We sell serving equipment to independent restaurants through a catering catalogue, and they ask for a robot that carries dishes to the tables.
We are a sheet-metal and tube shop with a small machine shop, and we plan 200 robots a year.

1. It drives itself from the kitchen to a chosen table and back at up to 1 m/s, without tracks in the floor, and keeps clear of feet, table edges and stair heads.
2. It has four open loading levels for 15 kg each, between 300 and 1,100 mm above the floor. Each takes a tray of 360 x 280 mm with dishes 150 mm high.
3. It is at most 450 mm wide, 650 mm long and 1,250 mm high, and turns round on the spot in an aisle of 750 mm.
4. Fully loaded, it climbs ramps of 5 degrees and crosses bevelled door sills of 12.7 mm (ADA 303).
5. Fully loaded, it stops from 1 m/s within 0.5 m on dry, level tile. It stops and holds on a ramp without power, has an emergency stop, and can be pushed by hand with a flat battery.
6. Guests and staff use a touch screen. A press of 10 N on it must not rock the robot.
7. It works 16 hours on a charge and recharges within 8 hours on our dock, which gives 42 V and 4 A through two contacts, one above the other, 26 mm apart and centred 172 mm above the floor.
8. Soup spilt on any level must not reach the electrics.
9. Two people can lift it into a van: 55 kg at most, empty.
10. Works cost is 2,800 euros at most. Tooling for the whole robot may cost 10,000 euros, and two people do the final assembly at benches.

---

Four levels at 15 kg make 60 kg, more than the robot should weigh itself. I plan for about 45 kg empty and 105 kg full. A 5 degree ramp then asks 105 x 9.81 x sin 5° = 90 N, or about 110 N with rolling loss.

The aisle decides where the drive goes. With two driven wheels midway along the base, the farthest corner of the deck is 323 mm from the turning centre, which makes a circle of 646 mm. With the drive 200 mm further back, the front corners would sweep a full metre.

An in-line gearmotor of some 120 mm beside each 45 mm wheel would leave about 70 mm for a battery, even at the 450 mm limit. So I buy hub motors with 165 mm tyres. Each needs 55 N x 0.0825 m = 4.5 N m on the ramp and gives 8 rated, 15 peak. At 1 m/s they turn at 116 rpm. Their spring-applied brakes hold 8 N m each, against less than 4 needed to stand on the ramp.

**Grip with and without dishes**

Six wheels on a rigid base would leave the drive hanging over the first dip. A sprung slide for each wheel is the usual cure, but one spring can't serve both 45 and 105 kg. Set for 390 N on the tyres, it leaves the four casters about 50 N when the robot is empty. Set for 200 N, it needs a friction of 110 / 200 = 0.55 on a loaded ramp.

Instead, each drive wheel shares a rocker with the caster behind it. The pivot is 110 mm behind the axle, and the caster touches the floor 117 mm behind the pivot when driving forward. By my weight estimate 610 N comes down on the two pivots. The tyres get 117/227 of that, 315 N, plus about 70 N of the wheels' own weight. That is 385 N, and the ramp needs a friction of about 0.3. Backing up, the casters swing round and the share falls to about 320 N, so the ramp needs at least 110 / 320 = 0.34. Damp tile gives 0.3, so the tyre sought under point 5 must cover this too.

Backing over a sill asks the most travel: with the drive wheel on top, the rocker tilts 4.1 degrees while the body leans 0.8 the other way. I allow 5.2 degrees up and 3.8 down, between rubber rings on a stop at the rocker's nose. The pivot is only 60.5 mm above the floor, so that the drive's pull takes little load off the tyre: 55 N x 60.5 / 227 = 15 N a side on the ramp.

Wheel and caster both stand outboard of the rocker, by 41 and 51 mm. That loads the outer of the two PTFE-lined bushes with about 1 kN, or 5 MPa. The rocker is milled from 6061 aluminium. A casting would need a tool, and a weldment would pull the shaft seat out of line with the bore. It is symmetrical, so one piece serves both sides. The fork that holds it is doweled to the chassis, because it sets the wheel straight.

**A slot through the base, and a rack that mustn't stand on it**

A lidar on top of the head would look over the tables. I put it low, in a slot from 210 to 260 mm above the floor, where it sees table and chair legs. The slot's back wall is a V at 45 degrees, which leaves 270 degrees of view. It also cuts the front of the shell in two, so the shell can't carry dishes. The deck gets its own frame of 20 mm square tube on four posts. The front pair stands inside the V, and all four are screwed through the sills of a 3 mm chassis pan.

Above the deck, a single rear column with cantilevered shelves would look lightest. With 150 N about 250 mm ahead of it on each shelf, a 40 x 20 mm tube bends until the top shelf slopes by about a degree, and it sways sideways as well. A stouter column would still leave each thin shelf standing out 500 mm from its rear edge. Two side frames of 30 x 20 x 1.5 mm tube carry the shelves instead. Solid bar of that size would add 14 kg. The top shelf hangs up to 125 N on each rail, 248 mm from the upright. Even if the rail had no front foot, that is 31 N m and 27 MPa in the tube.

The rail's three wide arcs are bent. The rear corner has a centre-line radius of 25 mm, less than the tube's depth, so it is a milled elbow. The slim column stays, to carry the head's cables and brace the top shelf's rear.

Shelves, shell and deck are 1.2 mm steel, laser cut, folded, welded where needed and powder coated, which needs no tooling. The tooling money goes into one mould, for the ABS head hood. A steel hood would need dressed corners and would shield the aerial inside it.

**Spills, power and hands**

The deck presses a foam strip onto the shell's folded edge and overhangs the back by 8 mm, so that it drips clear of the service panel. The panel has a gasket and no vents. The base's 25 W leave through about 0.44 m² of side wall, at 8 W/m²K some 7 degrees above the room, and through the open underside.

A bought 37 V, 27 Ah pack lies flat between the wheels. The driver sits on the chassis, which cools it, and the boards and computer sit on a plate above. The motor leads hang in free loops for the wheel travel, and the head's harness runs inside the column. The stop button drops both drive relays and both brakes. A second button lifts the brakes while it is held. It has its own 12 V, 0.8 Ah battery, which at 1 A lasts over half an hour.

Forks, rockers, motors, casters and battery go on from below. The electronics follow, then the shell. The rack is built and wired on a bench, lowered in, and held by four screws and connected by two plugs. In service the motors and the battery tray come off downward, and the boards are reached through the rear hatch.

**Against the list**

1. Speed: met, at 116 rpm of the 191 that 160 W gives at 8 N m. Navigation, table edges and stair heads included, is to be tested. The depth camera sees the floor from 0.2 m ahead and a table top from 0.8 m. Keeping clear of feet: missed, as there is no bumper. A low one must cut the drive and drop both brakes at a touch. How it can hang ahead of the front casters at the height of a shoe, and still clear sills and ramps, has to be worked out. The cliff sensors, 73 mm ahead of the front casters, only help at creeping speed. From full speed the robot would still push on for 0.34 m after a touch, so with feet close ahead, and near the stair heads on its map, the controller holds it to 0.2 m/s, from which even the 97 N of damp tile stop it in 22 mm, plus the brakes' delay.
2. Levels: met for size, at 358, 565, 772 and 966 mm. The top shelf has 412 x 312 mm free ahead of the head, and the headroom over the levels below is at least 159 mm. The 15 kg per level is to be load-tested.
3. Size: met. It is 565 mm long over the stop button, 1,126 high and 360 wide, or 409 at floor level if casters point straight outward. It turns in 646 mm. The bumper and the moved screen must keep within the 85 mm left in length and the 52 mm left all round in the aisle.
4. Ramp: met for torque. Sill: met for wheel travel, but the tyres need a friction of just over 0.5 on a 1:2 bevel, so creeping over it loaded is to be tested. On damp tile it would stall there, even with a tyre that grips at 0.4, so a safe run-up has to be worked out. Square steps are beyond it, and so is a slope of 10 degrees, where by my estimate the front casters lift when the shelves are full.
5. Stopping: to be tested. With the loaded weight some 570 mm up, each newton of braking takes about 0.65 N off the tyres, so at a friction of 0.55 they give 156 N, 1.5 m/s² and 0.34 m, plus the brakes' delay. At 0.3, on damp tile, they give 97 N against the ramp's 90 N, so stopping on a damp ramp is missed. The controller takes ramps at 0.3 m/s, and the manual asks for them to be kept dry. Restaurant floors do get damp, so a tyre that grips damp tile at 0.4 has to be found and tested: 0.4 x 385 / (1 + 0.4 x 0.65) = 122 N. Holding by torque, the emergency stop and pushing by hand: met.
6. Pressing the screen: met. The front casters lift at about 35 N. A harder push leans the body back 3.8 degrees onto its stops. More weight in front would cure that and cost grip at sills. Reaching the screen: missed. Tall dishes on the top shelf stand between the guest and the screen. It must move to the head's back, where no dishes stand and a push bears on the front casters. The stop and release buttons, which sit there now, must go on the head's roof, beside the camera. The hood has to be redrawn for this, as its back rises only 55 mm to the slope and the glass is 102 mm high. What shove from the front would still overturn the robot has to be worked out.
7. Running time: to be tested. The 740 Wh of a 20 Ah pack / 46 W = 16.1 h would leave nothing for an ageing pack, nor for the last of the charge, which the drop across the charging diode holds back. So the pack has 27 Ah: 999 Wh x 0.8 for age x 0.95 for the diode / 46 W = 16.5 h. Cells of 3.4 Ah in place of 2.5 give that in the same case. The 46 W is my estimate and has to be measured over a day's rounds. Charging takes 27 Ah / 4 A = 6.8 h with the main switch off, as the electronics would otherwise take their share of the 4 A, and a taper within the 1.2 h left is to be tested. Contacts: met, at 159 and 185 mm.
8. Spills: to be tested. The charging contacts stand 12 mm out beyond the deck's edge, and its drips would wet them. So a sloping steel hood, welded to the service panel, catches the drips and reaches 6 mm past the contacts. A wider deck would lengthen the column's slot, right above them. A diode keeps them dead off the dock. The hood's edge is 296 mm above the floor, and the dock must be checked for room under it. Backing up, this bare edge would meet a shin first, so it must be hemmed and its corners rounded.
9. Mass: met, at 45 to 47 kg by my sum.
10. Cost: not costed. Hub motors without gearboxes, untooled sheet and tube, a rocker common to both sides and a single mould serve it. Parts and hours have to be summed against the 2,800 euros, and the redrawn hood's mould priced against the 10,000. Whether two people can do the final assembly at benches is to be tried on the first robot.

The model below still lacks the bumper, the tyre for damp tile, the hem on the drip hood and the new places for screen and buttons. I won't release it before they are made and tested.

design.py (build123d, millimetres) builds the pieces and their assembly, and ends with product, the parts list, where each made piece names the folder of its shop programs. Its other words: bodies: what moves as one, the first standing still; joins: how the copies of a body hold; joints: a tree, each at 0 in the pose drawn; stops: copies that meet at the end of a range; rolls: how it runs on the floor; order: each copy with the way it comes from, and how far; show: about six seconds of the product at work; along: threaded on before the wire is fixed; carries: the load of its use; yearly: how many are made in a year; spec: the ratings, loads, sizes and flows of such a product; drives: what moves each axis; tools: tool points with their payload; harnesses: wires and cables with their ends, holds and runs, cut to length. Part 1 of 3:

FILE: design.py
"""Open-frame restaurant delivery robot. x points forward, y to its left; the origin is on the floor under the drive axle."""

from math import cos, radians, sin, sqrt, tan

from build123d import *


LENGTH, WIDTH, HEIGHT = 560, 360, 1126
CLEAR = {3: 3.4, 4: 4.5, 5: 5.5, 6: 6.6}  # ISO 273 clearance holes
PITCH = {3: 0.5, 4: 0.7, 5: 0.8, 6: 1}
CLINCH_HOLE = {3: 4.2, 4: 5.4, 5: 6.4, 6: 8.7}
RIVET_HOLE = {4: 6, 5: 7}
RIVET_FLANGE, RIVET_SINK = 0.5, 8  # height of a low head; a small head lies flush in a countersink so wide
HEAD_HOLE = 10.5  # lets an M6 head pass a tube's near wall, so that the screw clamps the far wall alone
WASHER, SHELF_WASHER = (17, 6.4, 3), (15, 5.3, 2)  # DIN 7349, M6 and M5: thick enough to bridge wide holes and slots
PANEL_HOLE = 16.2  # IEC 60947-5-1, 16 mm push buttons
THIN, SKIN, MEDIUM, THICK = 1, 1.2, 2, 3  # sheet gauges; every fold has an inside radius of one gauge

# Base
BASE_X, BASE_Y = 265, WIDTH / 2
BASE_Z, DECK_Z = 110, 358
DECK_UNDER = DECK_Z - SKIN
GASKET, GASKET_W, GASKET_SQUEEZE = 4, 8, 1.4  # foam strip under the deck's rim; the posts set its squeeze
SIDE_FLANGE, FRONT_FLANGE = 6, 10  # the shell's top edge is folded in as a land for the gasket
EAVE = 8  # at the back it is folded out, so that the deck drips clear of the service panel
SIDE_PLAY, END_PLAY, SEAM = 2, 3, 0.2  # room for the weldments' scatter, and the gap of a corner that is welded shut
SHELL_TOP = DECK_UNDER - GASKET + GASKET_SQUEEZE
NOSE_R = 20
SLOT_Z, SLOT_TOP, SLOT_X = 210, 260, 24
VEE_X = 160  # the slot's V-shaped back wall ends in a niche behind the lidar
NICHE_X = 142  # the niche's back
VEE = SLOT_X + BASE_Y  # x + y along that wall
NICHE_Y = VEE - VEE_X - 1
WING_X = SLOT_X + SKIN
WING_L = (VEE_X - WING_X) * sqrt(2)
WALL_LAP = 6
WINDOW_W, WINDOW_H, WINDOW_Z, WINDOW_LAP = 80, 32, 138, 5
BEZEL_W = 3
HATCH_W, HATCH_H, HATCH_R, HATCH_Z, HATCH_LAP = 256, 180, 8, 232, 22
HATCH_PITCH = (95, 104)
HATCH_SCREWS = [(i * HATCH_PITCH[0] / 2, j * HATCH_PITCH[1]) for i in (-3, -1, 1, 3) for j in (-1, 0, 1) if j or abs(i) == 3]
PANEL_GASKET, PANEL_GAP = 1.5, 1  # the panel seats on the heads of its rivet nuts, which set the squeeze
LUG_Y, LUG_W, LUG_LEG, LUG_HOLE = 70, 30, 23, 15
LUG_X = BASE_X - SKIN - LUG_HOLE
REST_X, REST_W, REST_LEG = -102, 20, 12  # the shell's sides stand on the chassis' rims here
CHARGE_Z, BLOCK, STRIP, STRIP_PITCH = 172, (120, 54, 10), (80, 10, 10), 26
BLOCK_SCREWS, STRIP_SCREWS, STRIP_SEAT = (106, 36), 56, 3
BLOCK_OPENING, BLOCK_GASKET, BLOCK_GAP = (72, 42, 4), 1, 0.8
TERMINAL_L, TERMINAL_HOLE, RING_LUG = 10, 9, 0.8  # a brass post on each strip passes freely through the block
DRIP_W, DRIP_LEG, DRIP_REACH, DRIP_FALL, DRIP_Z = 140, 12, 24, 8, 304  # a hood leads the deck's drips out past the charging strips
SWITCH_Y, SWITCH_DEPTH, LUG_PITCH = -162, 30, 6
EARTH_AT, EARTH_TAB = (-215, 235), (6.3, 0.8, 10)  # DIN 46244 tab

# Chassis
PAN_Z, PAN_X, PAN_Y, PAN_RIM = 112, 260, 176, 25  # the welded shell has 3.8 of room at each end and 2.8 at each side
PAN_TOP = PAN_Z + THICK
TUBE, TUBE_WALL, TUBE_R = 20, 1.5, 2
SILL_X, SILL_L = 126, 2 * (PAN_Y - 2 * THICK)
BEAM_Y, BEAM_L = BASE_Y - SIDE_FLANGE - SIDE_PLAY - TUBE / 2, 2 * (BASE_X - FRONT_FLANGE - END_PLAY)  # the beams lead the rack in between the shell's flanges
BEAM_Z = DECK_UNDER - TUBE / 2
POST_Y = (52, 154)  # front pair inside the V, rear pair wide, 4 clear of the electronics plate
POSTS = [(x, s * y) for x, y in zip((SILL_X, -SILL_X), POST_Y) for s in (-1, 1)]
FOOT_T, POST_HOLE = 8, 10  # post and lug screws float 2 each way, for the scatter of two weldments
POST_Z = PAN_TOP + TUBE + FOOT_T  # the post screws clamp across the hollow sills, and are tightened to 5 N m
POST_L = BEAM_Z - TUBE / 2 - POST_Z

# Drive wheels and their suspension
WHEEL_D, WHEEL_W, WHEEL_Y = 165, 45, 132
AXLE_Z = WHEEL_D / 2
GUARD_X, GUARD_Y, GUARD_Z = 90, 171, 42
GUARD_IN, GUARD_EAR = (122, 65), 112  # its rear wall ends beside the rocker's fork, its front wall further in
GUARD_BOLT_X, GUARD_BOLT_Y = 103, (150, 90)
ARCH_X, ARCH_IN, ARCH_OUT, ARCH_H, ARCH_BEVEL = 87, 106, 163, 69, 49  # inside sizes of the splash cover over each tyre
SHAFT_D, SHAFT_FLATS = 17, 14
RIM_D, COVER_PCD, TEETH, MAGNETS = 132, 124, 27, 30
STATOR_WEB = (-8, -3)  # the encoder lies on its inner face, the brake's magnet on its outer
LEAD_Y, LEAD_RISE = 69, 18  # the motor's cable boot

# Each drive wheel shares a rocker with the caster behind it, so the tyres carry over a third of the weight at any payload.
# The front casters are fast to the chassis and take the pitch of braking
ROCKER_Y, ROCKER_W, LEAD_IN = 91, 28, 0.5
PIVOT_X, PIVOT_DROP, PIVOT_D, PIVOT_BOSS = -110, 22, 16, 16  # the body tips backward about it; low, so that the drive's pull takes little load off the tyre
PIVOT_Z = AXLE_Z - PIVOT_DROP
DROOP, BUMP = 3.8, 5.2  # degrees; a bevelled sill of 12.7 (ADA 303) asks 2.8 and 4.9, the foot or crest of a 5 degree ramp 3.4
BUSH_D, BUSH_L, BUSH_FLANGE, BUSH_PLAY = 18, 12, (24, 1), 0.04  # ISO 3547 flanged bush in an H7 bore
FORK_W, FORK_WEB, FORK_H = 55, 12, PAN_Z - PIVOT_Z
FORK_GAP = ROCKER_W + 2 * BUSH_FLANGE[1] + 0.2
FORK_SCREW_X, FORK_SCREW_Y, FORK_THREAD, FORK_DRILL = 10, 20, 15, 18
DOWEL_D, DOWEL_L, DOWEL_AT, DOWEL_PLAY = 5, 12, (0, 22), 0.1  # ISO 2338 m6, tight in the fork; they set the wheel straight
CAP_L, CAP_H, CAP_SCREWS = 44, 20, (28, 15)  # its screws are tightened to 5.5 N m
CAP_THREAD, CAP_DRILL = 11, 14
CLAMP_GAP, SEAT_W = 1, 17.2
STOP_X, STOP_SLEEVE, STOP_SLOT = 55, (12, 7, 45), 14  # the rocker's forked nose plays between two rubber rings on a sleeve
BUFFER_D, BUFFER_T = 20, 5
NOSE_X, NOSE_TOP, NOSE_SLOT_X = STOP_X + 13, 9.5, STOP_X - 2
TAIL_FRONT, TAIL_REAR, TAIL_TOP, TAIL_T, TAIL_SCREWS = -148, -186, PAN_Z - AXLE_Z, 9, (20, 14)  # the caster swivels under the tail
SEAT_T, SEAT_HOLE = 12, 36  # the plate from the tail to the caster
# Side outlines as (x, z, radius): the rocker's from the motor's axis, the fork's from the pivot
ROCKER = [(NOSE_X, CLAMP_GAP / 2), (NOSE_X, NOSE_TOP), (40, NOSE_TOP, 10), (22, 19, 10), (-22, 23.5, 10), (-95, -3, 20), (-134, 1, 10),
          (TAIL_FRONT, TAIL_TOP), (TAIL_REAR, TAIL_TOP), (TAIL_REAR, TAIL_TOP - TAIL_T), (-163, TAIL_TOP - TAIL_T, 9), (-160, -3, 10),
          (-122, -PIVOT_DROP - PIVOT_BOSS, 10), (-88, -PIVOT_DROP - PIVOT_BOSS, 20), (-28, CLAMP_GAP / 2, 10)]
FORK = [(18, FORK_H), (-26, FORK_H), (-26, FORK_H - FORK_WEB), (-16, -PIVOT_BOSS, 8), (15, -PIVOT_BOSS, 8)]
CLAMP_ROOM, PAN_CORNER = 40, [(-140, 75), (-196, 75), (-224, 103)]  # the chassis is cut away over the clamp, and round tail and caster

# Casters
CASTER_X, CASTER_Y, CASTER_D, CASTER_W, TRAIL = 202, 142, 75, 25, 25  # on one floor with the loaded drive wheels
CASTER_PLATE, CASTER_HOLES = (92, 60, 3), (76, 45)
CASTERS = {"front right": (1, -1), "front left": (1, 1), "rear right": (-1, -1), "rear left": (-1, 1)}
CASTER_BOLTS = [(i * CASTER_X + u * CASTER_HOLES[0] / 2, j * CASTER_Y + v * CASTER_HOLES[1] / 2) for i, j in CASTERS.values() for u in (-1, 1) for v in (-1, 1)]

# Sensors
LIDAR_X, LIDAR_D, LIDAR_HOLE = 205, 48, 56
LIDAR_Z, LIDAR_BASE_D, LIDAR_BASE_H, LIDAR_SCREWS = 178, 70, 28, 40
LIDAR_H, LIDAR_WALL, LIDAR_SEAL = 50, 1.5, 4  # its cover stands still; a foam ring round it closes the slot floor's hole
STAND_REAR, STAND_Y, STAND_FOOT, STAND_SCREWS, STAND_TIE_X = 174, 43, 63, (44, 112), 185
SENSOR_X, SENSOR, SENSOR_SCREWS = 246, (12, 64, 22), 44  # depth camera: it sees the floor from 0.2 m ahead, a table top from 0.8 m
CLIFF_X, CLIFF_Y, CLIFF, CLIFF_SCREWS, CLIFF_HOLE = 250, 98, (14, 14, 16), (-12, -22), 10  # they look down ahead of the front casters
CLIFF_TIES = [(185, -85), (185, 85)]
REAR_X, REAR, REAR_SCREWS, REAR_BOOT, REAR_HOLE = -248, (18, 40, 16), 30, (10, 8), 15  # ranger under the back, for reversing and docking

# Supply and electronics
BATTERY, PAD_T, TRAY_H = (224, 118, 80), 3, 30  # it lies flat, to slide out under the standing robot
BATTERY_Z, TRAY_SCREW_Y, TRAY_EAR_Y, TRAY_TAB, TRAY_TAB_X = PAN_Z + PAD_T, 29, 39, 30, 45
TRAY_X, TRAY_Y = (size / 2 + 0.5 + MEDIUM for size in BATTERY[:2])
STRAP_X, STRAP_W, STRAP_T = 76, 20, 1.5
DRIVER_X, DRIVER, DRIVER_SCREWS = -188, (96, 150, 31), (70, 140)
PLATE_Z, PLATE_REAR, PLATE_FRONT, PLATE_Y = 249, -238, 105, 140
PLATE_TOP = PLATE_Z + MEDIUM
PILLAR_D, PILLAR_THREAD, PILLAR_DRILL = 12, 11, 14
LONG_PILLARS = [(x, s * y) for x, y in ((-228, 90), (78, 85)) for s in (-1, 1)]
COMPUTER_AT, COMPUTER, COMPUTER_SCREWS = (-155, 78), (116, 116, 40), (90, 106)
BOARD_T, BOARD_HOLE, BOARD_EDGE, BOARD_R, STANDOFF_L = 1.6, 3.2, 5, 3, 10
BOARD_Z = PLATE_Z + STANDOFF_L
POWER_AT, POWER_BOARD = (-140, -85), (150, 100)
CONTROL_BOARD = (80, 64)  # over the middle of the axle, for its inertial sensor
RESERVE_AT, RESERVE = (10, -95), (52, 45, 21)  # the battery that lifts the brakes by hand
GROMMETS, GROMMET_HOLE, GROMMET_BORE = [(-200, -8), (-140, -8)], 30, 24
TIE_BARS = {"lidar front": (85, 20), "lidar rear": (0, 112), "cliff": (85, -12), "can": (-76, -8), "ranger rear": (-226, 12), "ranger front": (-76, 18),
            "right motor": (-76, -60), "left motor": (-76, 60), "right brake": (-100, -24), "left brake": (-100, 4)}
TIE_SLOT, TIE_MOUNT = (6, 3, 10), (19, 5)  # slot length, width and pitch; mount width and height

# Side frames and column
FRAME_W, FRAME_T = 30, 20
FRAME_INSET = 2
FRAME_Y = BASE_Y - FRAME_INSET - FRAME_T / 2
FRAME_REAR, CREST_Z, ELBOW_R = -261, 1022, 40
UPRIGHT_X = FRAME_REAR + FRAME_W / 2
UPRIGHT_L = CREST_Z - ELBOW_R - DECK_Z
RAIL_X, RAIL_Z, RAIL_FLAT = FRAME_REAR + ELBOW_R, CREST_Z - FRAME_W / 2, 111
RAIL_BENDS = [(105, 40), (435, 22), (1750, 15)]  # centre-line radius, angle
RAIL_SLOPE = sum(angle for _, angle in RAIL_BENDS)
FRAME_BOLTS, FRAME_BOLT_Y, NUT_BAR = (-201, -67, 67, 201), 165, (442, 16, 6)  # a tapped flat bar lies in each foot bar
SPIGOT_L, SPIGOT_STEP = 8, TUBE_WALL + 0.2  # the elbow's ends in the tubes
COLUMN_W, COLUMN_T, COLUMN_Z, COLUMN_GAP = 40, 20, 334, 1
COLUMN_X = FRAME_REAR + COLUMN_T / 2
TAB_W, TAB_H, TAB_SCREWS = 80, 18, 60
MEMBERS_X = (FRAME_REAR + COLUMN_T + THICK + RIVET_FLANGE + TUBE / 2, -SILL_X, SILL_X, 240)
MEMBER_L = 2 * BEAM_Y - TUBE

# Shelves
SHELF_TOPS, SHELF_FRONT, SHELF_H, SHELF_R = (565, 772, 966), 255, 15, 20
SHELF_GAP = 2  # to each side frame; the brackets' wide holes take up the frames' scatter
BRACKET_Y = FRAME_Y - FRAME_T / 2
SHELF_Y = BRACKET_Y - SHELF_GAP
COLUMN_L = SHELF_TOPS[-1] - COLUMN_GAP - COLUMN_Z
RIB_Y, RIB_W, RIB_LIP, RIB_REAR, RIB_FRONT = 130, 28, 9, -257, 233
BRACKET_LEGS, BRACKET_T, BRACKET_DROP = (40, 20), 5, 12
BRACKET_W, FRONT_BRACKET_W, BRACKET_HOLE = 15, 20, 5 + 2 * SHELF_GAP
WELD_NUT, WELD_FLANGE, WELD_HOLE = (5, 8, 5), (15.5, 1.4), 6  # ISO 21670 weld nut M5 in the ribs: its flange bridges the bracket's wide hole
REAR_BRACKET_X = -238
ARM_W, ARM_H = 15, 10
ARM_X, ARM_Z = FRAME_REAR + ARM_W / 2, SHELF_TOPS[-1] - SHELF_H - ARM_H
ARM_L = SHELF_Y - COLUMN_W / 2

# Head: x from the turret's axis, z from the top shelf
HEAD_X, HEAD_Z, HEAD_W = -233, SHELF_TOPS[-1], 206
HEAD_LOW, HEAD_KNEE, HEAD_HIGH = 9, 64, 117
HEAD_CHIN, HEAD_CROWN, HEAD_BACK = 76, -37, BASE_X - LENGTH - HEAD_X
LEAN, DRAFT, HEAD_R, HEAD_EDGE, HEAD_WALL, FACE_WALL, FACE_GAP = 18, 1, 9, 5, 3, 3.6, 0.4
GLASS, LCD, GLASS_DROP = (188, 102, 1.5), (165, 96, 5.5), 1.5  # 7 inch panel
EYE_AT, EYE_D = (78, -8), 4  # the light sensor's spot in the glass
NECK, NECK_AT, THROAT, THROAT_AT, THROAT_TIE = (88, 128, 10), 8, (26, 50), -17, 36
HEAD_FLOOR = NECK[2] + MEDIUM
HEAD_SCREWS = [(x, y) for x in (8, 42) for y in (-56, 56)]
HOOD_SCREWS = [(y, up) for y in (-70, 70) for up in (15, 38)]  # on the hood's back
HOOD_RIB_X, HOOD_RIB_Y, HOOD_RIB = 68, 90, (10, 1.5)  # a rib at each side of the screen stands on the floor, so that no push on the head bears on the screen
DISPLAY_X, DISPLAY_BOARD, DISPLAY_SCREWS, DISPLAY_RISE = 28, (56, 100), (46, 88), 8
TURRET_D, TURRET_H = 66, HEIGHT - HEAD_Z - HEAD_HIGH
TURRET_BORE, TURRET_THROAT, TURRET_FLANGE, TURRET_PCD = 58, 44, 7, 51
FILTER_D, FILTER_T, CAMERA_SCREWS, CAMERA_HOLE = 62, 2, 28, 16
CAMERA_H, LENS_D, SHADE_D, SHADE_L = 26, 18, 24, 16  # a black foam sleeve presses on the filter and keeps the lamps out of the lens
BUTTON_Y, BUTTON_DROP = 62, 17  # stop and brake release on the sloping back, where a push doesn't rock the robot
AERIAL_AT, SPEAKER_AT, SPEAKER_SCREWS, SPEAKER_H = (-12, 50), (-10, -81), 42, 14

UP, DOWN, FORE, AFT, LEFT, RIGHT = (0, 0, 1), (0, 0, -1), (1, 0, 0), (-1, 0, 0), (0, 1, 0), (0, -1, 0)
ON = (Align.CENTER, Align.CENTER, Align.MIN)
UNDER = (Align.CENTER, Align.CENTER, Align.MAX)
SIDES = (-1, 1)  # right, left


def grid(across, along, x=0, y=0):
    """The four corners of a hole pattern."""
    return [(x + i * across / 2, y + j * along / 2) for i in SIDES for j in SIDES]


def pair(x, y=0):
    """Two points, behind and ahead of the middle."""
    return [(-x, y), (x, y)]


def both_rockers(points, x=0):
    """Points of one rocker or fork, on the right side and then the left."""
    return [(x + u, s * ROCKER_Y + v) for s in SIDES for u, v in points]


def board_holes(size, x=0, y=0):
    return grid(size[0] - 2 * BOARD_EDGE, size[1] - 2 * BOARD_EDGE, x, y)


def rail_x(height):
    """Where the curved rail's centre line passes this height."""
    x, z, slope = RAIL_X + RAIL_FLAT, RAIL_Z, 0
    for radius, angle in RAIL_BENDS:
        cx, cz = x - radius * sin(slope), z - radius * cos(slope)
        slope += radians(angle)
        x, z = cx + radius * sin(slope), cz + radius * cos(slope)
        if height >= z:
            return cx + sqrt(radius**2 - (height - cz) ** 2)
    return x + (z - height) / tan(slope)


BRACKET_Z = [top - SHELF_H for top in SHELF_TOPS]
BRACKET_X = [round(rail_x(z - BRACKET_DROP)) for z in BRACKET_Z]
UPRIGHT_BRACKETS = [*((REAR_BRACKET_X, z) for z in BRACKET_Z), (ARM_X, ARM_Z)]
RAIL_BRACKETS = list(zip(BRACKET_X, BRACKET_Z))
FOOT_BAR_X = FRAME_REAR + FRAME_W
FOOT_BAR_L = rail_x(DECK_Z + FRAME_W / 2) - FRAME_W / 2 / sin(radians(RAIL_SLOPE)) - FOOT_BAR_X
GUARD_BOLTS = [(x, s * y) for s in SIDES for x, y in (*pair(GUARD_BOLT_X, GUARD_BOLT_Y[0]), (GUARD_BOLT_X, GUARD_BOLT_Y[1]))]
SENSOR_BOLTS = [s * SENSOR_SCREWS / 2 for s in SIDES]
FORK_TAPPED = [(x, s * FORK_SCREW_Y) for x in (FORK_SCREW_X, -SILL_X - PIVOT_X) for s in SIDES]  # ahead of the pivot, and in the rear sill
FORK_DOWELS = [(DOWEL_AT[0], s * DOWEL_AT[1]) for s in SIDES]
CHEEK_SCREWS = [(0, s * (FORK_W + FORK_GAP) / 4) for s in SIDES]
FORK_BOLTS, DOWELS = (both_rockers(points, PIVOT_X) for points in (FORK_TAPPED, FORK_DOWELS))
SILL_BOLTS = both_rockers([(0, s * FORK_SCREW_Y) for s in SIDES])
TAIL_TAPPED = grid(*TAIL_SCREWS, (TAIL_FRONT + TAIL_REAR) / 2)
SEAT_TAPPED = grid(*CASTER_HOLES, -CASTER_X, CASTER_Y - ROCKER_Y)
STOP_BOLTS = both_rockers([(STOP_X, 0)])
PAN_NUTS = CASTER_BOLTS[:8] + GUARD_BOLTS + STOP_BOLTS
CLIFFS = [(CLIFF_X, s * CLIFF_Y) for s in SIDES]
CLIFF_BOLTS = [(x + u, y) for x, y in CLIFFS for u in CLIFF_SCREWS]
REAR_BOLTS = [(0, s * REAR_SCREWS / 2) for s in SIDES]
TRAY_BOLTS = grid(2 * SILL_X, 2 * TRAY_SCREW_Y)
STRIPS = [(0, s * STRIP_PITCH / 2) for s in SIDES]
PAN_TAPPED = [*grid(*DRIVER_SCREWS, DRIVER_X), *grid(*STAND_SCREWS, LIDAR_X), *CLIFF_BOLTS]
BOARD_POSTS = [*board_holes(POWER_BOARD, *POWER_AT), *board_holes(CONTROL_BOARD)]
FACE = Plane((HEAD_CHIN - (HEAD_HIGH - HEAD_LOW) / 2 * tan(radians(LEAN)), 0, (HEAD_HIGH + HEAD_LOW) / 2), x_dir=LEFT, z_dir=(cos(radians(LEAN)), 0, sin(radians(LEAN))))
NAPE = Plane((HEAD_BACK, 0, HEAD_LOW), x_dir=RIGHT, z_dir=(-cos(radians(DRAFT)), 0, sin(radians(DRAFT))))
SLOPE = Plane((HEAD_CROWN, 0, HEAD_HIGH), x_dir=RIGHT, z_dir=(HEAD_KNEE - HEAD_HIGH, 0, HEAD_CROWN - HEAD_BACK))
BUTTONS = pair(BUTTON_Y, -BUTTON_DROP)
CHEEKS = {s: Plane((0, s * HEAD_W / 2, HEAD_LOW), x_dir=(-s, 0, 0), z_dir=(0, s * cos(radians(DRAFT)), sin(radians(DRAFT)))) for s in SIDES}
SPEAKER_BOLTS = [(SPEAKER_AT[0] + i * SPEAKER_SCREWS / 2, SPEAKER_AT[1]) for i in SIDES]
LCD_BACK = GLASS[2] + LCD[2]


# ---------------------------------------------------------------- Sketches that many pieces share


def folded(plane, line, gauge):
    """Section of folded sheet: one face follows the line, the metal lies to its left."""
    face = [Vector(p) for p in line]
    ways = [(b - a).normalized() for a, b in zip(face, face[1:])]
    lefts = [Vector(-w.Y, w.X) for w in ways]
    back = [p + (m + n) * (gauge / (1 + m.dot(n))) for p, m, n in zip(face, lefts[:1] + lefts, lefts + lefts[-1:])]
    with BuildSketch(plane) as section:
        Polygon(*face, *back[::-1], align=None)
        for k in range(1, len(face) - 1):
            outer, inner = (face, back) if ways[k - 1].cross(ways[k]).Z > 0 else (back, face)
            fillet(section.vertices().sort_by_distance(outer[k])[0], 2 * gauge)
            fillet(section.vertices().sort_by_distance(inner[k])[0], gauge)
    return section.sketch


def circles(points, diameter, plane=Plane.XY):
    with BuildSketch(plane) as sketch:
        with Locations(*points):
            Circle(diameter / 2)
    return sketch.sketch


def rectangles(points, length, width, radius=0, plane=Plane.XY):
    with BuildSketch(plane) as sketch:
        with Locations(*points):
            RectangleRounded(length, width, radius) if radius else Rectangle(length, width)
    return sketch.sketch


def outline(points, plane=Plane.XY):
    """A closed outline; a third number rounds that corner."""
    with BuildSketch(plane) as sketch:
        Polygon(*(p[:2] for p in points), align=None)
        for p in points:
            if len(p) == 3:
                fillet(sketch.vertices().sort_by_distance((*p[:2], 0))[0], p[2])
    return sketch.sketch


def tube_section(width, height, plane=Plane.XY):
    """EN 10305-5 rectangular tube."""
    with BuildSketch(plane) as section:
        RectangleRounded(width, height, TUBE_R)
        RectangleRounded(width - 2 * TUBE_WALL, height - 2 * TUBE_WALL, TUBE_R - TUBE_WALL, mode=Mode.SUBTRACT)
    return section.sketch


def pierce(sketch, reach=10):
    """Cuts the sketch through the piece, so far to each side of its plane."""
    extrude(sketch, reach, both=True, mode=Mode.SUBTRACT)


def sink(sketch, depth):
    """Cuts the sketch into the face that it lies on."""
    extrude(sketch, -depth, mode=Mode.SUBTRACT)


def turned(*points, mode=Mode.ADD):
    """Revolves (radius, z) points about z."""
    revolve(outline(points, Plane.XZ), Axis.Z, mode=mode)


def wall_screws(points):
    """M6 holes in a level tube's upper wall, reached through its lower one."""
    pierce(circles(points, CLEAR[6]), TUBE)
    sink(circles(points, HEAD_HOLE), TUBE)


def blind_thread(points, size, thread, drilled, plane):
    sink(circles(points, size, plane), thread)
    sink(circles(points, size - PITCH[size], plane), drilled)


# ---------------------------------------------------------------- Chassis


def make_chassis():
    flat_y, nose_x = PAN_Y - 2 * THICK, BASE_X - NOSE_R
    with BuildPart() as pan:
        extrude(folded(Plane.YZ.offset(-PAN_X), [(-PAN_Y, PAN_RIM), (-PAN_Y, 0), (PAN_Y, 0), (PAN_Y, PAN_RIM)], THICK), PAN_X + nose_x)
        corner = flat_y - (PAN_X - nose_x)
        extrude(outline([(nose_x, -flat_y), (PAN_X, -corner), (PAN_X, corner), (nose_x, flat_y)]), THICK)
        cutaway = [(-BASE_X, BASE_Y), (PAN_CORNER[0][0], BASE_Y), *((x, y, 3) for x, y in PAN_CORNER), (-BASE_X, PAN_CORNER[-1][1])]
        for s in SIDES:
            pierce(outline([(x, s * y, *r) for x, y, *r in cutaway]), PAN_RIM)
        # One opening for battery, clamps and wheels, another for the sensors: all come out downward
        quarter = [(TRAY_X + 1, TRAY_Y + 1), (CLAMP_ROOM, TRAY_Y + 1), (CLAMP_ROOM, ARCH_IN), (ARCH_X, ARCH_IN), (ARCH_X, ARCH_OUT)]
        half = quarter + [(-x, y) for x, y in quarter[::-1]]
        pierce(outline([(s * x, s * y, 3) for s in SIDES for x, y in half]))
        pierce(rectangles([(PAN_X, 0)], 2 * (PAN_X - STAND_REAR + 6), 2 * STAND_Y + 4, 3))
        pierce(circles(PAN_NUTS, CLINCH_HOLE[6]))
        pierce(circles(TRAY_BOLTS, CLINCH_HOLE[5]))
        pierce(circles(FORK_BOLTS, CLEAR[6]))
        pierce(circles(DOWELS, DOWEL_D + DOWEL_PLAY))
        pierce(circles(POSTS + grid(2 * LUG_X, 2 * LUG_Y), POST_HOLE))
        pierce(circles(LONG_PILLARS, CLEAR[5]))
        pierce(circles(CLIFFS, CLIFF_HOLE))
        pierce(circles([(REAR_X, 0)], REAR_HOLE))
        pierce(circles([(REAR_X, y) for _, y in REAR_BOLTS], CLEAR[3]))
        pierce(circles(PAN_TAPPED, 3))
    return pan.part


def make_sill():
    with BuildPart() as sill:
        extrude(tube_section(TUBE, TUBE, Plane.XZ), SILL_L / 2, both=True)
        pierce(circles([(0, s * y) for y in POST_Y for s in SIDES], POST_HOLE), TUBE)
        sink(circles([(0, s * TRAY_SCREW_Y) for s in SIDES], HEAD_HOLE), TUBE)  # over the battery tray's nuts
        pierce(circles(SILL_BOLTS, CLEAR[6]), TUBE)
        sink(circles(SILL_BOLTS, HEAD_HOLE), -TUBE)  # the forks' screws clamp the lower wall
    return sill.part


def make_battery_tray():
    """Six upturned tabs place the pack; two ears at each end are screwed under the sills."""
    with BuildPart() as tray:
        extrude(rectangles([(0, 0)], 2 * (STRAP_X + STRAP_W), 2 * (TRAY_Y - 2 * MEDIUM), 4), MEDIUM)
        extrude(rectangles([(0, 0)], 2 * SILL_X + TUBE, 2 * TRAY_EAR_Y, 4), MEDIUM)
        pierce(rectangles([(i * (TRAY_X + TUBE - 3 * MEDIUM), 0) for i in SIDES], 2 * TUBE, TRAY_TAB + 4 * MEDIUM, 1))
        extrude(folded(Plane.XZ, [(-TRAY_X, TRAY_H), (-TRAY_X, 0), (TRAY_X, 0), (TRAY_X, TRAY_H)], MEDIUM), TRAY_TAB / 2, both=True)
        for i in SIDES:
            extrude(folded(Plane.YZ.offset(i * TRAY_TAB_X), [(-TRAY_Y, TRAY_H), (-TRAY_Y, 0), (TRAY_Y, 0), (TRAY_Y, TRAY_H)], MEDIUM), TRAY_TAB / 2, both=True)
        pierce(circles(TRAY_BOLTS, CLEAR[5]))
    return tray.part


def make_battery_pad():
    with BuildPart() as pad:
        extrude(rectangles([(0, 0)], BATTERY[0] - 4, BATTERY[1] - 4, 3), PAD_T)
    return pad.part


def make_wheel_guard(side):
    """Origin under the chassis, over the middle of the outer wall."""
    (rear, front), height = (GUARD_Y - y for y in GUARD_IN), PAN_Z - GUARD_Z
    ear = [(GUARD_EAR, 0), (GUARD_X - MEDIUM, 0), (GUARD_X - MEDIUM, -12)]
    with BuildPart() as guard:
        extrude(folded(Plane.XY.offset(-height), [(-GUARD_X, rear), (-GUARD_X, 0), (GUARD_X, 0), (GUARD_X, front)], MEDIUM), height - 2 * MEDIUM)
        for i, depth in zip(SIDES, (rear, front)):
            extrude(folded(Plane.XZ.offset(-depth), [(i * x, z) for x, z in ear[::i]], MEDIUM), depth - 5 * MEDIUM)
        pierce(circles([(x, GUARD_Y - y) for x, y in GUARD_BOLTS if y > 0], CLEAR[6]))
        if side > 0:
            mirror(about=Plane.XZ, mode=Mode.REPLACE)
    return guard.part


def arch_line(grow=0):
    x, top, bevel = ARCH_X + grow, ARCH_H + grow, ARCH_BEVEL + grow * (2 - sqrt(2))
    return [(-x, 0), (-x, top - bevel), (bevel - x, top), (x - bevel, top), (x, top - bevel), (x, 0)]


def make_wheel_arch():
    """With its two sides it keeps what the tyre throws off the battery and the boards."""
    with BuildPart() as arch:
        extrude(folded(Plane.XZ, arch_line(), THIN), (ARCH_OUT - ARCH_IN) / 2, both=True)
    return arch.part


def make_arch_side():
    with BuildPart() as side:
        extrude(outline([(x, z, 2 * THIN) if z else (x, z) for x, z in arch_line(THIN)[::-1]], Plane.XZ), THIN / 2, both=True)
    return side.part


def make_fork():
    """Hangs under the rear sill; origin on the pivot. A set screw in each cheek holds the pin against the loaded side of its bore."""
    top, under = Plane.XY.offset(FORK_H), Plane((0, 0, -PIVOT_BOSS), x_dir=FORE, z_dir=DOWN)
    with BuildPart() as fork:
        extrude(outline(FORK, Plane.XZ), FORK_W / 2, both=True)
        pierce(circles([(0, 0)], PIVOT_D, Plane.XZ), FORK_W)
        chamfer(fork.edges().filter_by(lambda e: e.is_closed), LEAD_IN)
        sink(rectangles([(0, 0)], 2 * FORK_H, FORK_GAP, plane=under), PIVOT_BOSS + FORK_H - FORK_WEB)
        sink(circles(CHEEK_SCREWS, 5, under), PIVOT_BOSS)
        blind_thread(FORK_TAPPED, 6, FORK_THREAD, FORK_DRILL, top)
        sink(circles(FORK_DOWELS, DOWEL_D, top), DOWEL_L)
    return fork.part


def make_rocker():
    """Origin on the motor's axis. The cap screws draw the shaft's upper flat against the seat."""
    top, joint = Plane.XY.offset(TAIL_TOP), Plane((0, 0, CLAMP_GAP / 2), x_dir=FORE, z_dir=DOWN)
    with BuildPart() as rocker:
        extrude(outline(ROCKER, Plane.XZ), ROCKER_W / 2, both=True)
        pierce(circles([(PIVOT_X, -PIVOT_DROP)], BUSH_D, Plane.XZ), ROCKER_W)
        chamfer(rocker.edges().filter_by(lambda e: e.is_closed), LEAD_IN)
        Box(SEAT_W, ROCKER_W, SHAFT_FLATS, mode=Mode.SUBTRACT)
        with BuildSketch():
            SlotCenterPoint((NOSE_X, 0), (NOSE_SLOT_X, 0), STOP_SLOT)
        extrude(amount=TAIL_TOP, mode=Mode.SUBTRACT)
        blind_thread(grid(*CAP_SCREWS), 5, CAP_THREAD, CAP_DRILL, joint)
        blind_thread(TAIL_TAPPED, 5, CAP_THREAD, CAP_DRILL, top)
    return rocker.part


def make_caster_seat():
    """Reaches from the rocker's tail out over the rear caster; turned over for the right side."""
    y = CASTER_Y - ROCKER_Y
    (rear, inner), _, _, (front, outer) = grid(*CASTER_PLATE[:2], -CASTER_X, y)
    root = -ROCKER_W / 2
    corners = [(TAIL_FRONT, root), (TAIL_FRONT, -root), (front, inner), (front, outer), (rear, outer), (rear, inner), (TAIL_REAR + root - inner, inner), (TAIL_REAR, root)]
    with BuildPart() as seat:
        extrude(outline([(*p, 6) for p in corners]), SEAT_T / 2, both=True)
        pierce(circles([(-CASTER_X, y)], SEAT_HOLE))
        pierce(circles(SEAT_TAPPED, 6))
        pierce(circles(TAIL_TAPPED, CLEAR[5]))
    return seat.part


def make_carrier_cap():
    with BuildPart() as cap:
        extrude(rectangles([(0, 0)], CAP_L, ROCKER_W, 2, Plane.XY.offset(-CLAMP_GAP / 2)), -CAP_H)
        Box(SEAT_W, ROCKER_W, SHAFT_FLATS, mode=Mode.SUBTRACT)
        pierce(circles(grid(*CAP_SCREWS), CLEAR[5]), 2 * CAP_H)
    return cap.part


def make_sleeve(outside, bore, length):
    with BuildPart() as sleeve:
        extrude(circles([(0, 0)], outside), length)
        Hole(bore / 2)
    return sleeve.part


def make_lidar_stand():
    """Origin under its feet, below the lidar; the low sensor is on its apron."""
    low = PAN_Z - MEDIUM
    top, eye, inner, rear, front = LIDAR_Z - low, WINDOW_Z - low, STAND_Y - MEDIUM, STAND_REAR - LIDAR_X, SENSOR_X - LIDAR_X
    with BuildPart() as stand:
        line = [(-STAND_FOOT, 0), (-inner, 0), (-inner, top - MEDIUM), (inner, top - MEDIUM), (inner, 0), (STAND_FOOT, 0)]
        extrude(folded(Plane.YZ, line, MEDIUM), -rear, both=True)
        extrude(folded(Plane.XZ, [(front, eye - SENSOR[2] / 2 - 2), (front, top), (0, top)], MEDIUM), SENSOR[1] / 2 - MEDIUM, both=True)
        pierce(circles(grid(*STAND_SCREWS), CLEAR[3]))
        pierce(circles(grid(LIDAR_SCREWS, LIDAR_SCREWS), CLEAR[3], Plane.XY.offset(top)))
        pierce(circles([(y, eye) for y in SENSOR_BOLTS], CLEAR[3], Plane.YZ.offset(front)))
        pierce(rectangles([(0, eye - SENSOR[2] / 2)], 18, SENSOR[2] + 12, 3, Plane.YZ.offset(front)))  # open below, for the lead
    return stand.part


def make_pillar(length):
    with BuildPart() as pillar:
        Cylinder(PILLAR_D / 2, length, align=ON)
        chamfer(pillar.edges().filter_by(GeomType.CIRCLE), LEAD_IN)
        for end in (Plane.XY.offset(length), Plane.YX):
            blind_thread([(0, 0)], 5, PILLAR_THREAD, PILLAR_DRILL, end)
    return pillar.part


def make_electronics_plate():
    reach = VEE - 30  # the corners clear the slot wall when the shell comes down
    half = [(PLATE_FRONT, reach - PLATE_FRONT), (reach - PLATE_Y, PLATE_Y), (PLATE_REAR, PLATE_Y)]
    with BuildPart() as plate:
        extrude(outline([(x, y, 6) for x, y in half] + [(x, -y, 6) for x, y in half[::-1]]), MEDIUM)
        pierce(circles(LONG_PILLARS, CLEAR[5]))
        pierce(circles(BOARD_POSTS, CLINCH_HOLE[3]))
        pierce(circles(grid(*COMPUTER_SCREWS, *COMPUTER_AT), CLINCH_HOLE[4]))
        pierce(circles(GROMMETS, GROMMET_HOLE))
        pierce(rectangles([(RESERVE_AT[0], RESERVE_AT[1] + s * (RESERVE[1] / 2 + STRAP_T)) for s in SIDES], STRAP_W + 3, 2 * STRAP_T, 1))
        with BuildSketch():  # pairs of slots for cable ties
            with Locations(*TIE_BARS.values()):
                with GridLocations(0, TIE_SLOT[2], 1, 2):
                    SlotOverall(*TIE_SLOT[:2])
        extrude(amount=MEDIUM, mode=Mode.SUBTRACT)
    return plate.part


def make_board(size):
    with BuildPart() as board:
        extrude(rectangles([(0, 0)], *size, BOARD_R), BOARD_T)
        pierce(circles(board_holes(size), BOARD_HOLE))
    return board.part


# ---------------------------------------------------------------- Shell: welded and dressed; z from its lower edge


def make_shell():
    """Both sides and the lower front in one piece."""
    with BuildPart() as shell:
        for inset, mode in ((0, Mode.ADD), (SKIN, Mode.SUBTRACT)):
            x, y, r = BASE_X - inset, BASE_Y - inset, NOSE_R - inset
            extrude(outline([(-BASE_X, -y), (x, -y, r), (x, y, r), (-BASE_X, y)]), SLOT_Z - BASE_Z, mode=mode)
        fold, start, end = SHELL_TOP - 2 * SKIN, SKIN + SEAM - BASE_X, BASE_X - FRONT_FLANGE - SEAM
        side = [(-BASE_X, SLOT_Z), (SLOT_X, SLOT_Z), (SLOT_X, SLOT_TOP), (BASE_X, SLOT_TOP), (BASE_X, SHELL_TOP), (end + SKIN, SHELL_TOP), (end + SKIN, fold), (-BASE_X, fold)]
        flange = [(BASE_Y, fold - SKIN), (BASE_Y, SHELL_TOP), (BASE_Y - SIDE_FLANGE, SHELL_TOP)]
        for s, face in zip(SIDES, (BASE_Y - SKIN, -BASE_Y)):
            extrude(outline([(x, z - BASE_Z) for x, z in side], Plane.XZ.offset(face)), SKIN)
            extrude(folded(Plane.YZ.offset(start), [(s * y, z - BASE_Z) for y, z in flange[::s]], SKIN), end - start)
        pierce(rectangles([(0, WINDOW_Z - BASE_Z)], WINDOW_W, WINDOW_H, 1, Plane.YZ.offset(BASE_X)))
    return shell.part


def behind_slot():
    """What lies behind the V and its niche, seen from above."""
    half = [(0, VEE), (VEE - NICHE_Y, NICHE_Y), (NICHE_X - 2 * SKIN, NICHE_Y)]
    return [(x, -y) for x, y in half] + half[::-1]


def make_brow():
    """The slot's roof and the upper front; origin at their corner."""
    top = SHELL_TOP - SLOT_TOP
    with BuildPart() as brow:
        extrude(folded(Plane.XZ, [(SLOT_X + 2 - BASE_X, 0), (0, 0), (0, top), (-FRONT_FLANGE, top)], SKIN), BASE_Y - SKIN, both=True)
        pierce(outline([(x - BASE_X, y) for x, y in behind_slot()]))
    return brow.part


def make_slot_floor():
    x, y, r = BASE_X - SKIN, BASE_Y - SKIN, NOSE_R - SKIN
    with BuildPart() as floor:
        extrude(outline([(SLOT_X + 2, -y), (x, -y, r), (x, y, r), (SLOT_X + 2, y)]), SKIN)
        pierce(outline(behind_slot()))
        pierce(circles([(LIDAR_X, 0)], LIDAR_HOLE))
    return floor.part


def make_slot_niche():
    """Closes the V behind the lidar; welded all round to floor, roof and both walls. Origin at the foot of its back."""
    front = VEE_X - NICHE_X
    with BuildPart() as niche:
        extrude(folded(Plane.XY, [(front, NICHE_Y), (-SKIN, NICHE_Y), (-SKIN, -NICHE_Y), (front, -NICHE_Y)], SKIN), SLOT_TOP - SLOT_Z)
    return niche.part


def make_slot_wall():
    """One wing of the V; origin in the middle of its outer face."""
    with BuildPart() as wall:
        Box(WING_L, SLOT_TOP - SLOT_Z + 2 * WALL_LAP, SKIN, align=UNDER)
    return wall.part


def deck_outline():
    """Its rear edge overhangs between two mitres."""
    half = [(BASE_X, BASE_Y, 1), (-BASE_X, BASE_Y), (-BASE_X - EAVE, BASE_Y - EAVE)]
    return outline(half + [(x, -y, *r) for x, y, *r in half[::-1]])


def make_back():
    top = SHELL_TOP - BASE_Z
    with BuildPart() as back:
        extrude(folded(Plane.XZ, [(SKIN, 0), (SKIN, top), (-EAVE, top)], SKIN), BASE_Y - SKIN, both=True)
        extrude(Pos(BASE_X, 0) * deck_outline(), top, mode=Mode.INTERSECT)
        pierce(rectangles([(0, HATCH_Z - BASE_Z)], HATCH_W, HATCH_H, HATCH_R, Plane.YZ))
        pierce(circles([(y, z + HATCH_Z - BASE_Z) for y, z in HATCH_SCREWS], RIVET_HOLE[4], Plane.YZ))
        pierce(circles([(SWITCH_Y, CHARGE_Z - BASE_Z)], PANEL_HOLE, Plane.YZ))
    return back.part


def make_shell_lug():
    with BuildPart() as lug:
        extrude(folded(Plane.XZ, [(-LUG_LEG, 0), (0, 0), (0, LUG_LEG)], MEDIUM), LUG_W / 2, both=True)
        pierce(circles([(-LUG_HOLE, 0)], CLINCH_HOLE[5]))
    return lug.part


def make_shell_rest():
    with BuildPart() as rest:
        extrude(folded(Plane.YZ, [(-REST_LEG, 0), (0, 0), (0, LUG_LEG)], MEDIUM), REST_W / 2, both=True)
    return rest.part


def make_service_panel():
    """y points down. It has no vents: the base's 25 W leave through the steel skin and the open underside."""
    with BuildPart() as panel:
        extrude(rectangles([(0, 0)], HATCH_W + 2 * HATCH_LAP, HATCH_H + 2 * HATCH_LAP, 6), SKIN)
        pierce(circles(HATCH_SCREWS, CLEAR[4]))
        pierce(rectangles([(0, HATCH_Z - CHARGE_Z)], *BLOCK_OPENING))
        pierce(circles(grid(*BLOCK_SCREWS, 0, HATCH_Z - CHARGE_Z), CLINCH_HOLE[4]))
    return panel.part


def make_drip_hood():
    """Welded to the service panel above the contacts; origin at its bend."""
    with BuildPart() as hood:
        extrude(folded(Plane.XZ, [(-DRIP_REACH, -DRIP_FALL), (0, 0), (0, DRIP_LEG)], SKIN), DRIP_W / 2, both=True)
    return hood.part


def make_panel_gasket():
    """Runs round the hatch inside the screws; drawn at its free height."""
    with BuildPart() as gasket:
        extrude(rectangles([(0, 0)], HATCH_W + 2 * GASKET_W, HATCH_H + 2 * GASKET_W, HATCH_R + GASKET_W), PANEL_GASKET)
        pierce(rectangles([(0, 0)], HATCH_W, HATCH_H, HATCH_R))
    return gasket.part


def make_block_gasket():
    """Drawn at its free height."""
    with BuildPart() as gasket:
        extrude(rectangles([(0, 0)], *BLOCK[:2], 6), BLOCK_GASKET)
        pierce(rectangles([(0, 0)], *BLOCK_OPENING))
        pierce(circles(grid(*BLOCK_SCREWS), CLEAR[4]))
    return gasket.part


def make_window_bezel():
    with BuildPart() as bezel:
        extrude(rectangles([(0, 0)], WINDOW_W - 3 * SEAM, WINDOW_H - 3 * SEAM, 1), MEDIUM)
        pierce(rectangles([(0, 0)], WINDOW_W - 2 * BEZEL_W, WINDOW_H - 2 * BEZEL_W, 1))
    return bezel.part


def make_window():
    with BuildPart() as window:
        extrude(rectangles([(0, 0)], WINDOW_W + 2 * WINDOW_LAP, WINDOW_H + 2 * WINDOW_LAP, 3), MEDIUM)
    return window.part


def make_contact_block():
    top = Plane.XY.offset(BLOCK[2])
    with BuildPart() as block:
        extrude(rectangles([(0, 0)], *BLOCK[:2], 6), BLOCK[2])
        sink(rectangles(STRIPS, STRIP[0] + 0.4, STRIP[1] + 0.4, 4.2, top), STRIP_SEAT)
        pierce(circles(grid(STRIP_SCREWS, STRIP_PITCH) + grid(*BLOCK_SCREWS), CLEAR[4]), BLOCK[2])
        pierce(circles(STRIPS, TERMINAL_HOLE), BLOCK[2])
    return block.part


def make_charging_strip():
    with BuildPart() as strip:
        extrude(rectangles([(0, 0)], *STRIP[:2], 4), STRIP[2])
        fillet(strip.edges().group_by(Axis.Z)[-1], 2)
        blind_thread([(0, 0), *pair(STRIP_SCREWS / 2)], 4, 6.5, 8, Plane((0, 0, 0), x_dir=FORE, z_dir=DOWN))
    return strip.part


# ---------------------------------------------------------------- Deck and its frame


def make_deck_beam():
    with BuildPart() as beam:
        extrude(tube_section(TUBE, TUBE, Plane.YZ), BEAM_L / 2, both=True)
        wall_screws([(x, FRAME_BOLT_Y - BEAM_Y) for x in FRAME_BOLTS])
    return beam.part


def make_cross_member():
    with BuildPart() as member:
        extrude(tube_section(TUBE, TUBE, Plane.XZ), MEMBER_L / 2, both=True)
        # Rivet nuts for the column in the rear member, vents in the others
        pierce(circles([(s * TAB_SCREWS / 2, 0) for s in SIDES], RIVET_HOLE[5], Plane.YZ.offset(-TUBE / 2)), 2 * TUBE_WALL)
    return member.part


def make_post():
    with BuildPart() as post:
        extrude(tube_section(TUBE, TUBE), POST_L)
    return post.part


def make_post_foot():
    with BuildPart() as foot:
        extrude(rectangles([(0, 0)], TUBE, TUBE, TUBE_R), FOOT_T)
        Hole(3)
    return foot.part


def make_deck():
    with BuildPart() as deck:
        extrude(deck_outline(), SKIN)
        pierce(rectangles([(FRAME_REAR, 0)], 2 * (COLUMN_T + COLUMN_GAP), COLUMN_W + 2 * COLUMN_GAP, TUBE_R))
        pierce(circles([(x, s * FRAME_BOLT_Y) for x in FRAME_BOLTS for s in SIDES], CLEAR[6] + 2))  # wide, for the welded frame's scatter
    return deck.part


def make_deck_gasket():
    """Drawn at its free height; the shell's flanges press into it."""
    with BuildPart() as gasket:
        extrude(deck_outline(), GASKET)
        pierce(rectangles([(-EAVE / 2, 0)], 2 * (BASE_X - GASKET_W) + EAVE, 2 * (BASE_Y - GASKET_W)))
    return gasket.part


def make_column_seal():
    """Fills the deck's notch all round the column."""
    front, y = FRAME_REAR + COLUMN_T + COLUMN_GAP, COLUMN_W / 2 + COLUMN_GAP
    with BuildPart() as seal:
        extrude(outline([(-BASE_X - EAVE, -y), (front, -y, TUBE_R), (front, y, TUBE_R), (-BASE_X - EAVE, y)]), SKIN)
        pierce(rectangles([(COLUMN_X, 0)], COLUMN_T, COLUMN_W, TUBE_R))
    return seal.part


# ---------------------------------------------------------------- Side frames, column and shelves


def bracket_holes(points, side):
    """Countersunk in the tube's inner wall, so that the brackets lie flat on it."""
    with Locations(*(Plane((x, -side * FRAME_T / 2, z - BRACKET_DROP), z_dir=(0, -side, 0)) for x, z in points)):
        CounterSinkHole(RIVET_HOLE[5] / 2, RIVET_SINK / 2, 2 * TUBE_WALL, 90)


def make_upright(side):
    with BuildPart() as upright:
        extrude(tube_section(FRAME_W, FRAME_T), UPRIGHT_L)
        bracket_holes([(x - UPRIGHT_X, z - DECK_Z) for x, z in UPRIGHT_BRACKETS], side)
    return upright.part


def make_elbow():
    """The rear corner is too tight to bend in tube; origin at the centre of its arcs."""
    with BuildPart() as elbow:
        revolve(rectangles([(FRAME_W / 2 - ELBOW_R, 0)], FRAME_W, FRAME_T, TUBE_R), Axis.Y, 90)
        # A spigot at each end places the tube and backs the weld
        spigot = extrude(rectangles([(FRAME_W / 2 - ELBOW_R, 0)], FRAME_W - 2 * SPIGOT_STEP, FRAME_T - 2 * SPIGOT_STEP, TUBE_R), -SPIGOT_L)
        mirror(spigot, Plane((0, 0, 0), z_dir=(1, 0, 1)))
    return elbow.part


def make_rail(side):
    """Origin at the elbow's end of the centre line."""
    with BuildPart() as rail:
        with BuildLine() as path:
            last = Line((0, 0), (RAIL_FLAT, 0))
            slope = 0
            for radius, angle in RAIL_BENDS:
                chord = Vector(2 * radius * sin(radians(angle / 2)), 0).rotate(Axis.Y, slope + angle / 2)
                last = TangentArc(last @ 1, last @ 1 + chord, tangent=last % 1)
                slope += angle
            Line(last @ 1, last @ 1 + (last % 1) * 100)
        sweep(tube_section(FRAME_T, FRAME_W, Plane.YZ), path.line)
        split(bisect_by=Plane.XY.offset(DECK_Z - RAIL_Z))
        bracket_holes([(x - RAIL_X, z - RAIL_Z) for x, z in RAIL_BRACKETS], side)
    return rail.part

def make_foot_bar(side):
    with BuildPart() as bar:
        extrude(tube_section(FRAME_T, FRAME_W, Plane.YZ), FOOT_BAR_L + FRAME_W)
        split(bisect_by=Plane((FOOT_BAR_L, 0, 0), z_dir=(-sin(radians(RAIL_SLOPE)), 0, -cos(radians(RAIL_SLOPE)))))
        pierce(circles([(x - FOOT_BAR_X, side * (FRAME_BOLT_Y - FRAME_Y)) for x in FRAME_BOLTS], CLEAR[6], Plane.XY.offset(-FRAME_W / 2)), 2 * TUBE_WALL)
    return bar.part


def make_nut_bar():
    """The frame screws draw it down on foot bar, deck and beam, which lie solidly on each other."""
    with BuildPart() as bar:
        Box(*NUT_BAR, align=(Align.MIN, Align.CENTER, Align.CENTER))
        pierce(circles([(x - FOOT_BAR_X, FRAME_BOLT_Y - FRAME_Y) for x in FRAME_BOLTS], 6))
    return bar.part


def make_column():
    with BuildPart() as column:
        extrude(tube_section(COLUMN_T, COLUMN_W), COLUMN_L)
    return column.part


def make_column_tab():
    with BuildPart() as tab:
        extrude(rectangles([(0, 0)], TAB_W, TAB_H, 3), THICK)
        pierce(circles([(s * TAB_SCREWS / 2, 0) for s in SIDES], CLEAR[5]))
    return tab.part


def make_cross_arm():
    with BuildPart() as arm:
        Box(ARM_W, ARM_L, ARM_H, align=(Align.CENTER, Align.MIN, Align.CENTER))
        pierce(circles([(0, RIB_Y - COLUMN_W / 2)], 5))
    return arm.part


def make_shelf(top=False):
    """z = 0 is the loading face."""
    fold, corner_x, corner_y = 2 * SKIN, SHELF_FRONT - SHELF_R, SHELF_Y - SHELF_R
    with BuildPart() as shelf:
        with BuildSketch():
            with Locations(((FRAME_REAR + SHELF_FRONT) / 2, 0)):
                Rectangle(SHELF_FRONT - FRAME_REAR - 2 * fold, SHELF_Y - fold, align=(Align.CENTER, Align.MIN))
            with Locations((corner_x, corner_y)):
                Rectangle(SHELF_R, SHELF_R, align=Align.MIN, mode=Mode.SUBTRACT)
        extrude(amount=-SKIN)
        with Locations((corner_x, corner_y, -SKIN)):
            Cylinder(SHELF_R, SKIN, 90, align=Align.MIN)
        # Side, front and rear rims
        start = FRAME_REAR + fold + SKIN
        extrude(folded(Plane.YZ.offset(start), [(SHELF_Y, -SHELF_H), (SHELF_Y, 0), (corner_y, 0)], SKIN), corner_x - SKIN - start)
        extrude(folded(Plane.XZ, [(SHELF_FRONT, -SHELF_H), (SHELF_FRONT, 0), (corner_x, 0)], SKIN), SKIN - corner_y)
        extrude(folded(Plane.XZ, [(FRAME_REAR + SHELF_R, 0), (FRAME_REAR, 0), (FRAME_REAR, -SHELF_H)], SKIN), fold + SKIN - SHELF_Y)
        # Bend reliefs
        pierce(rectangles([(corner_x - SKIN / 2, SHELF_Y - fold)], SKIN, fold))
        pierce(rectangles([(SHELF_FRONT - fold, corner_y - SKIN / 2)], fold, SKIN))
        mirror(about=Plane.XZ)
        pierce(rectangles([(FRAME_REAR, 0)], 2 * (COLUMN_T + COLUMN_GAP), COLUMN_W + 2 * COLUMN_GAP, TUBE_R), 2 * SHELF_H)
        if top:
            pierce(circles([(HEAD_X + x, y) for x, y in HEAD_SCREWS], CLEAR[4]))
    return shelf.part


def make_shelf_corner():
    with BuildPart() as corner:
        for r, mode in ((SHELF_R, Mode.ADD), (SHELF_R - SKIN, Mode.SUBTRACT)):
            extrude(outline([(-SKIN, -SKIN), (r, -SKIN), (r, r, r), (-SKIN, r)]), SHELF_H - SKIN, mode=mode)
    return corner.part


def make_shelf_rib():
    """Hat section, holed for the brackets of all three shelves."""
    y, lip, height = RIB_W / 2, RIB_W / 2 + RIB_LIP, SHELF_H - SKIN - THIN
    with BuildPart() as rib:
        extrude(folded(Plane.YZ.offset(RIB_REAR), [(-lip, height), (-y, height), (-y, 0), (y, 0), (y, height), (lip, height)], THIN), RIB_FRONT - RIB_REAR)
        pierce(circles([(x, 0) for x in (REAR_BRACKET_X, *BRACKET_X)], WELD_HOLE))
    return rib.part


def make_bracket(width):
    """Sawn from sharp-edged angle, so that the shelf's side rim bears on it beside the heel; origin at the heel, z down."""
    long, short = BRACKET_LEGS
    with BuildPart() as bracket:
        extrude(outline([(0, 0), (long, 0), (long, BRACKET_T), (BRACKET_T, BRACKET_T), (BRACKET_T, short), (0, short)], Plane.YZ), width / 2, both=True)
        pierce(circles([(0, BRACKET_Y - RIB_Y)], BRACKET_HOLE))
        pierce(circles([(0, BRACKET_DROP)], CLEAR[5], Plane.XZ))
    return bracket.part


# ---------------------------------------------------------------- Head


def head_body(inset=0):
    """The wedge, or the room inside it."""
    with BuildPart() as body:
        extrude(rectangles([(0, 0)], HEAD_W, HEAD_W + 10, plane=Plane.XY.offset(HEAD_LOW)), HEAD_HIGH - HEAD_LOW - inset)
        for wall in (FACE, NAPE, SLOPE, *CHEEKS.values()):
            split(bisect_by=wall.offset(-FACE_WALL if inset and wall is FACE else -inset), keep=Keep.BOTTOM)
        across = [e for e in body.edges().filter_by(Axis.Y) if e.center().Z > HEAD_LOW + 1]
        fillet([e for e in across if e.center().X < 0], HEAD_R - inset)
        fillet([e for e in body.edges() if e.center().Z > HEAD_LOW + 1 and (abs(e.center().Y) > 1 or e.center().X > 0)], HEAD_EDGE - inset)
        if inset:
            ribs = rectangles([(HOOD_RIB_X, s * HOOD_RIB_Y) for s in SIDES], *HOOD_RIB, plane=Plane.XY.offset(HEAD_FLOOR))
            extrude(ribs, HEAD_KNEE - HEAD_FLOOR, taper=-DRAFT, mode=Mode.SUBTRACT)
    return body.part


def screen_opening():
    """The seat of the glass and the window behind it; one slide draws both forward."""
    with BuildPart() as opening:
        extrude(rectangles([(0, -GLASS_DROP)], GLASS[0] + 1, GLASS[1] + 1.4, 5.5, FACE.offset(-GLASS[2])), HEAD_W / 2, dir=FORE)
        extrude(rectangles([(0, -GLASS_DROP)], LCD[0] + 1, LCD[1] + 1.8, 0.5, FACE.offset(-FACE_WALL)), FACE_WALL, dir=FORE)
    return opening.part


def roof_holes():
    with BuildSketch(Plane.XY.offset(HEAD_HIGH)) as holes:
        Circle(CAMERA_HOLE / 2)
        with PolarLocations(TURRET_PCD / 2, 3):
            Circle(CLEAR[3] / 2)
        with GridLocations(0, CAMERA_SCREWS, 1, 2):
            Circle(CLEAR[3] / 2)
    return holes.sketch


def make_head_hood():
    with BuildPart() as hood:
        add(head_body())
        add(head_body(HEAD_WALL), mode=Mode.SUBTRACT)
        add(screen_opening(), mode=Mode.SUBTRACT)
        sink(roof_holes(), HEAD_WALL)
        sink(circles(HOOD_SCREWS, CLEAR[3], NAPE), HEAD_WALL)
        sink(circles(BUTTONS, PANEL_HOLE, SLOPE), HEAD_WALL)
    return hood.part


def make_head_floor():
    """The hood's back is screwed to its flange; its front edge backs the face when the screen is pressed."""
    back = [(HEAD_BACK + HEAD_WALL + (z - HEAD_LOW) * tan(radians(DRAFT)), z) for z in (HEAD_KNEE - 9, NECK[2])]
    front = HEAD_CHIN - (FACE_WALL + FACE_GAP) / cos(radians(LEAN)) - (HEAD_FLOOR - HEAD_LOW) * tan(radians(LEAN))
    top = Plane.XY.offset(HEAD_FLOOR)
    with BuildPart() as floor:
        extrude(folded(Plane.XZ, [*back, (front, NECK[2])], MEDIUM), HEAD_W / 2 - HEAD_EDGE - 1, both=True)
        pierce(rectangles([(THROAT_AT, 0)], *THROAT, 5, top))
        pierce(rectangles([(THROAT_AT + i * TIE_SLOT[2] / 2, THROAT_TIE) for i in SIDES], TIE_SLOT[1], TIE_SLOT[0], 1, top))  # the column's cables hang from this tie
        pierce(circles(HEAD_SCREWS, CLINCH_HOLE[4], top))
        pierce(circles(grid(*DISPLAY_SCREWS, DISPLAY_X) + SPEAKER_BOLTS, CLINCH_HOLE[3], top))
        pierce(rectangles([(SPEAKER_AT[0] + 5 * k, SPEAKER_AT[1]) for k in range(-2, 3)], 2.5, 18, 1, top))
        pierce(circles(HOOD_SCREWS, CLINCH_HOLE[3], NAPE))
    return floor.part


def make_neck():
    with BuildPart() as neck:
        extrude(rectangles([(NECK_AT, 0)], *NECK[:2], 6), NECK[2])
        pierce(rectangles([(THROAT_AT, 0)], THROAT[0] - 4, 2 * THROAT_TIE + 12, 3))  # narrower than the floor's, so that cables clear the metal edge
        pierce(circles(HEAD_SCREWS, CLEAR[4]))
    return neck.part


def make_turret():
    with BuildPart() as turret:
        Cylinder(TURRET_D / 2, TURRET_H, align=ON)
        chamfer(turret.edges().sort_by(Axis.Z)[-1], LEAD_IN)
        top = Plane.XY.offset(TURRET_H)
        for bore, depth in ((FILTER_D + 0.4, FILTER_T), (TURRET_BORE, TURRET_H - TURRET_FLANGE), (TURRET_THROAT, TURRET_H)):
            sink(circles([(0, 0)], bore, top), depth)
        with PolarLocations(TURRET_PCD / 2, 3):
            Hole(1.5, TURRET_FLANGE)
    return turret.part


def make_filter():
    with BuildPart() as disc:
        Cylinder(FILTER_D / 2, FILTER_T, align=ON)
    return disc.part
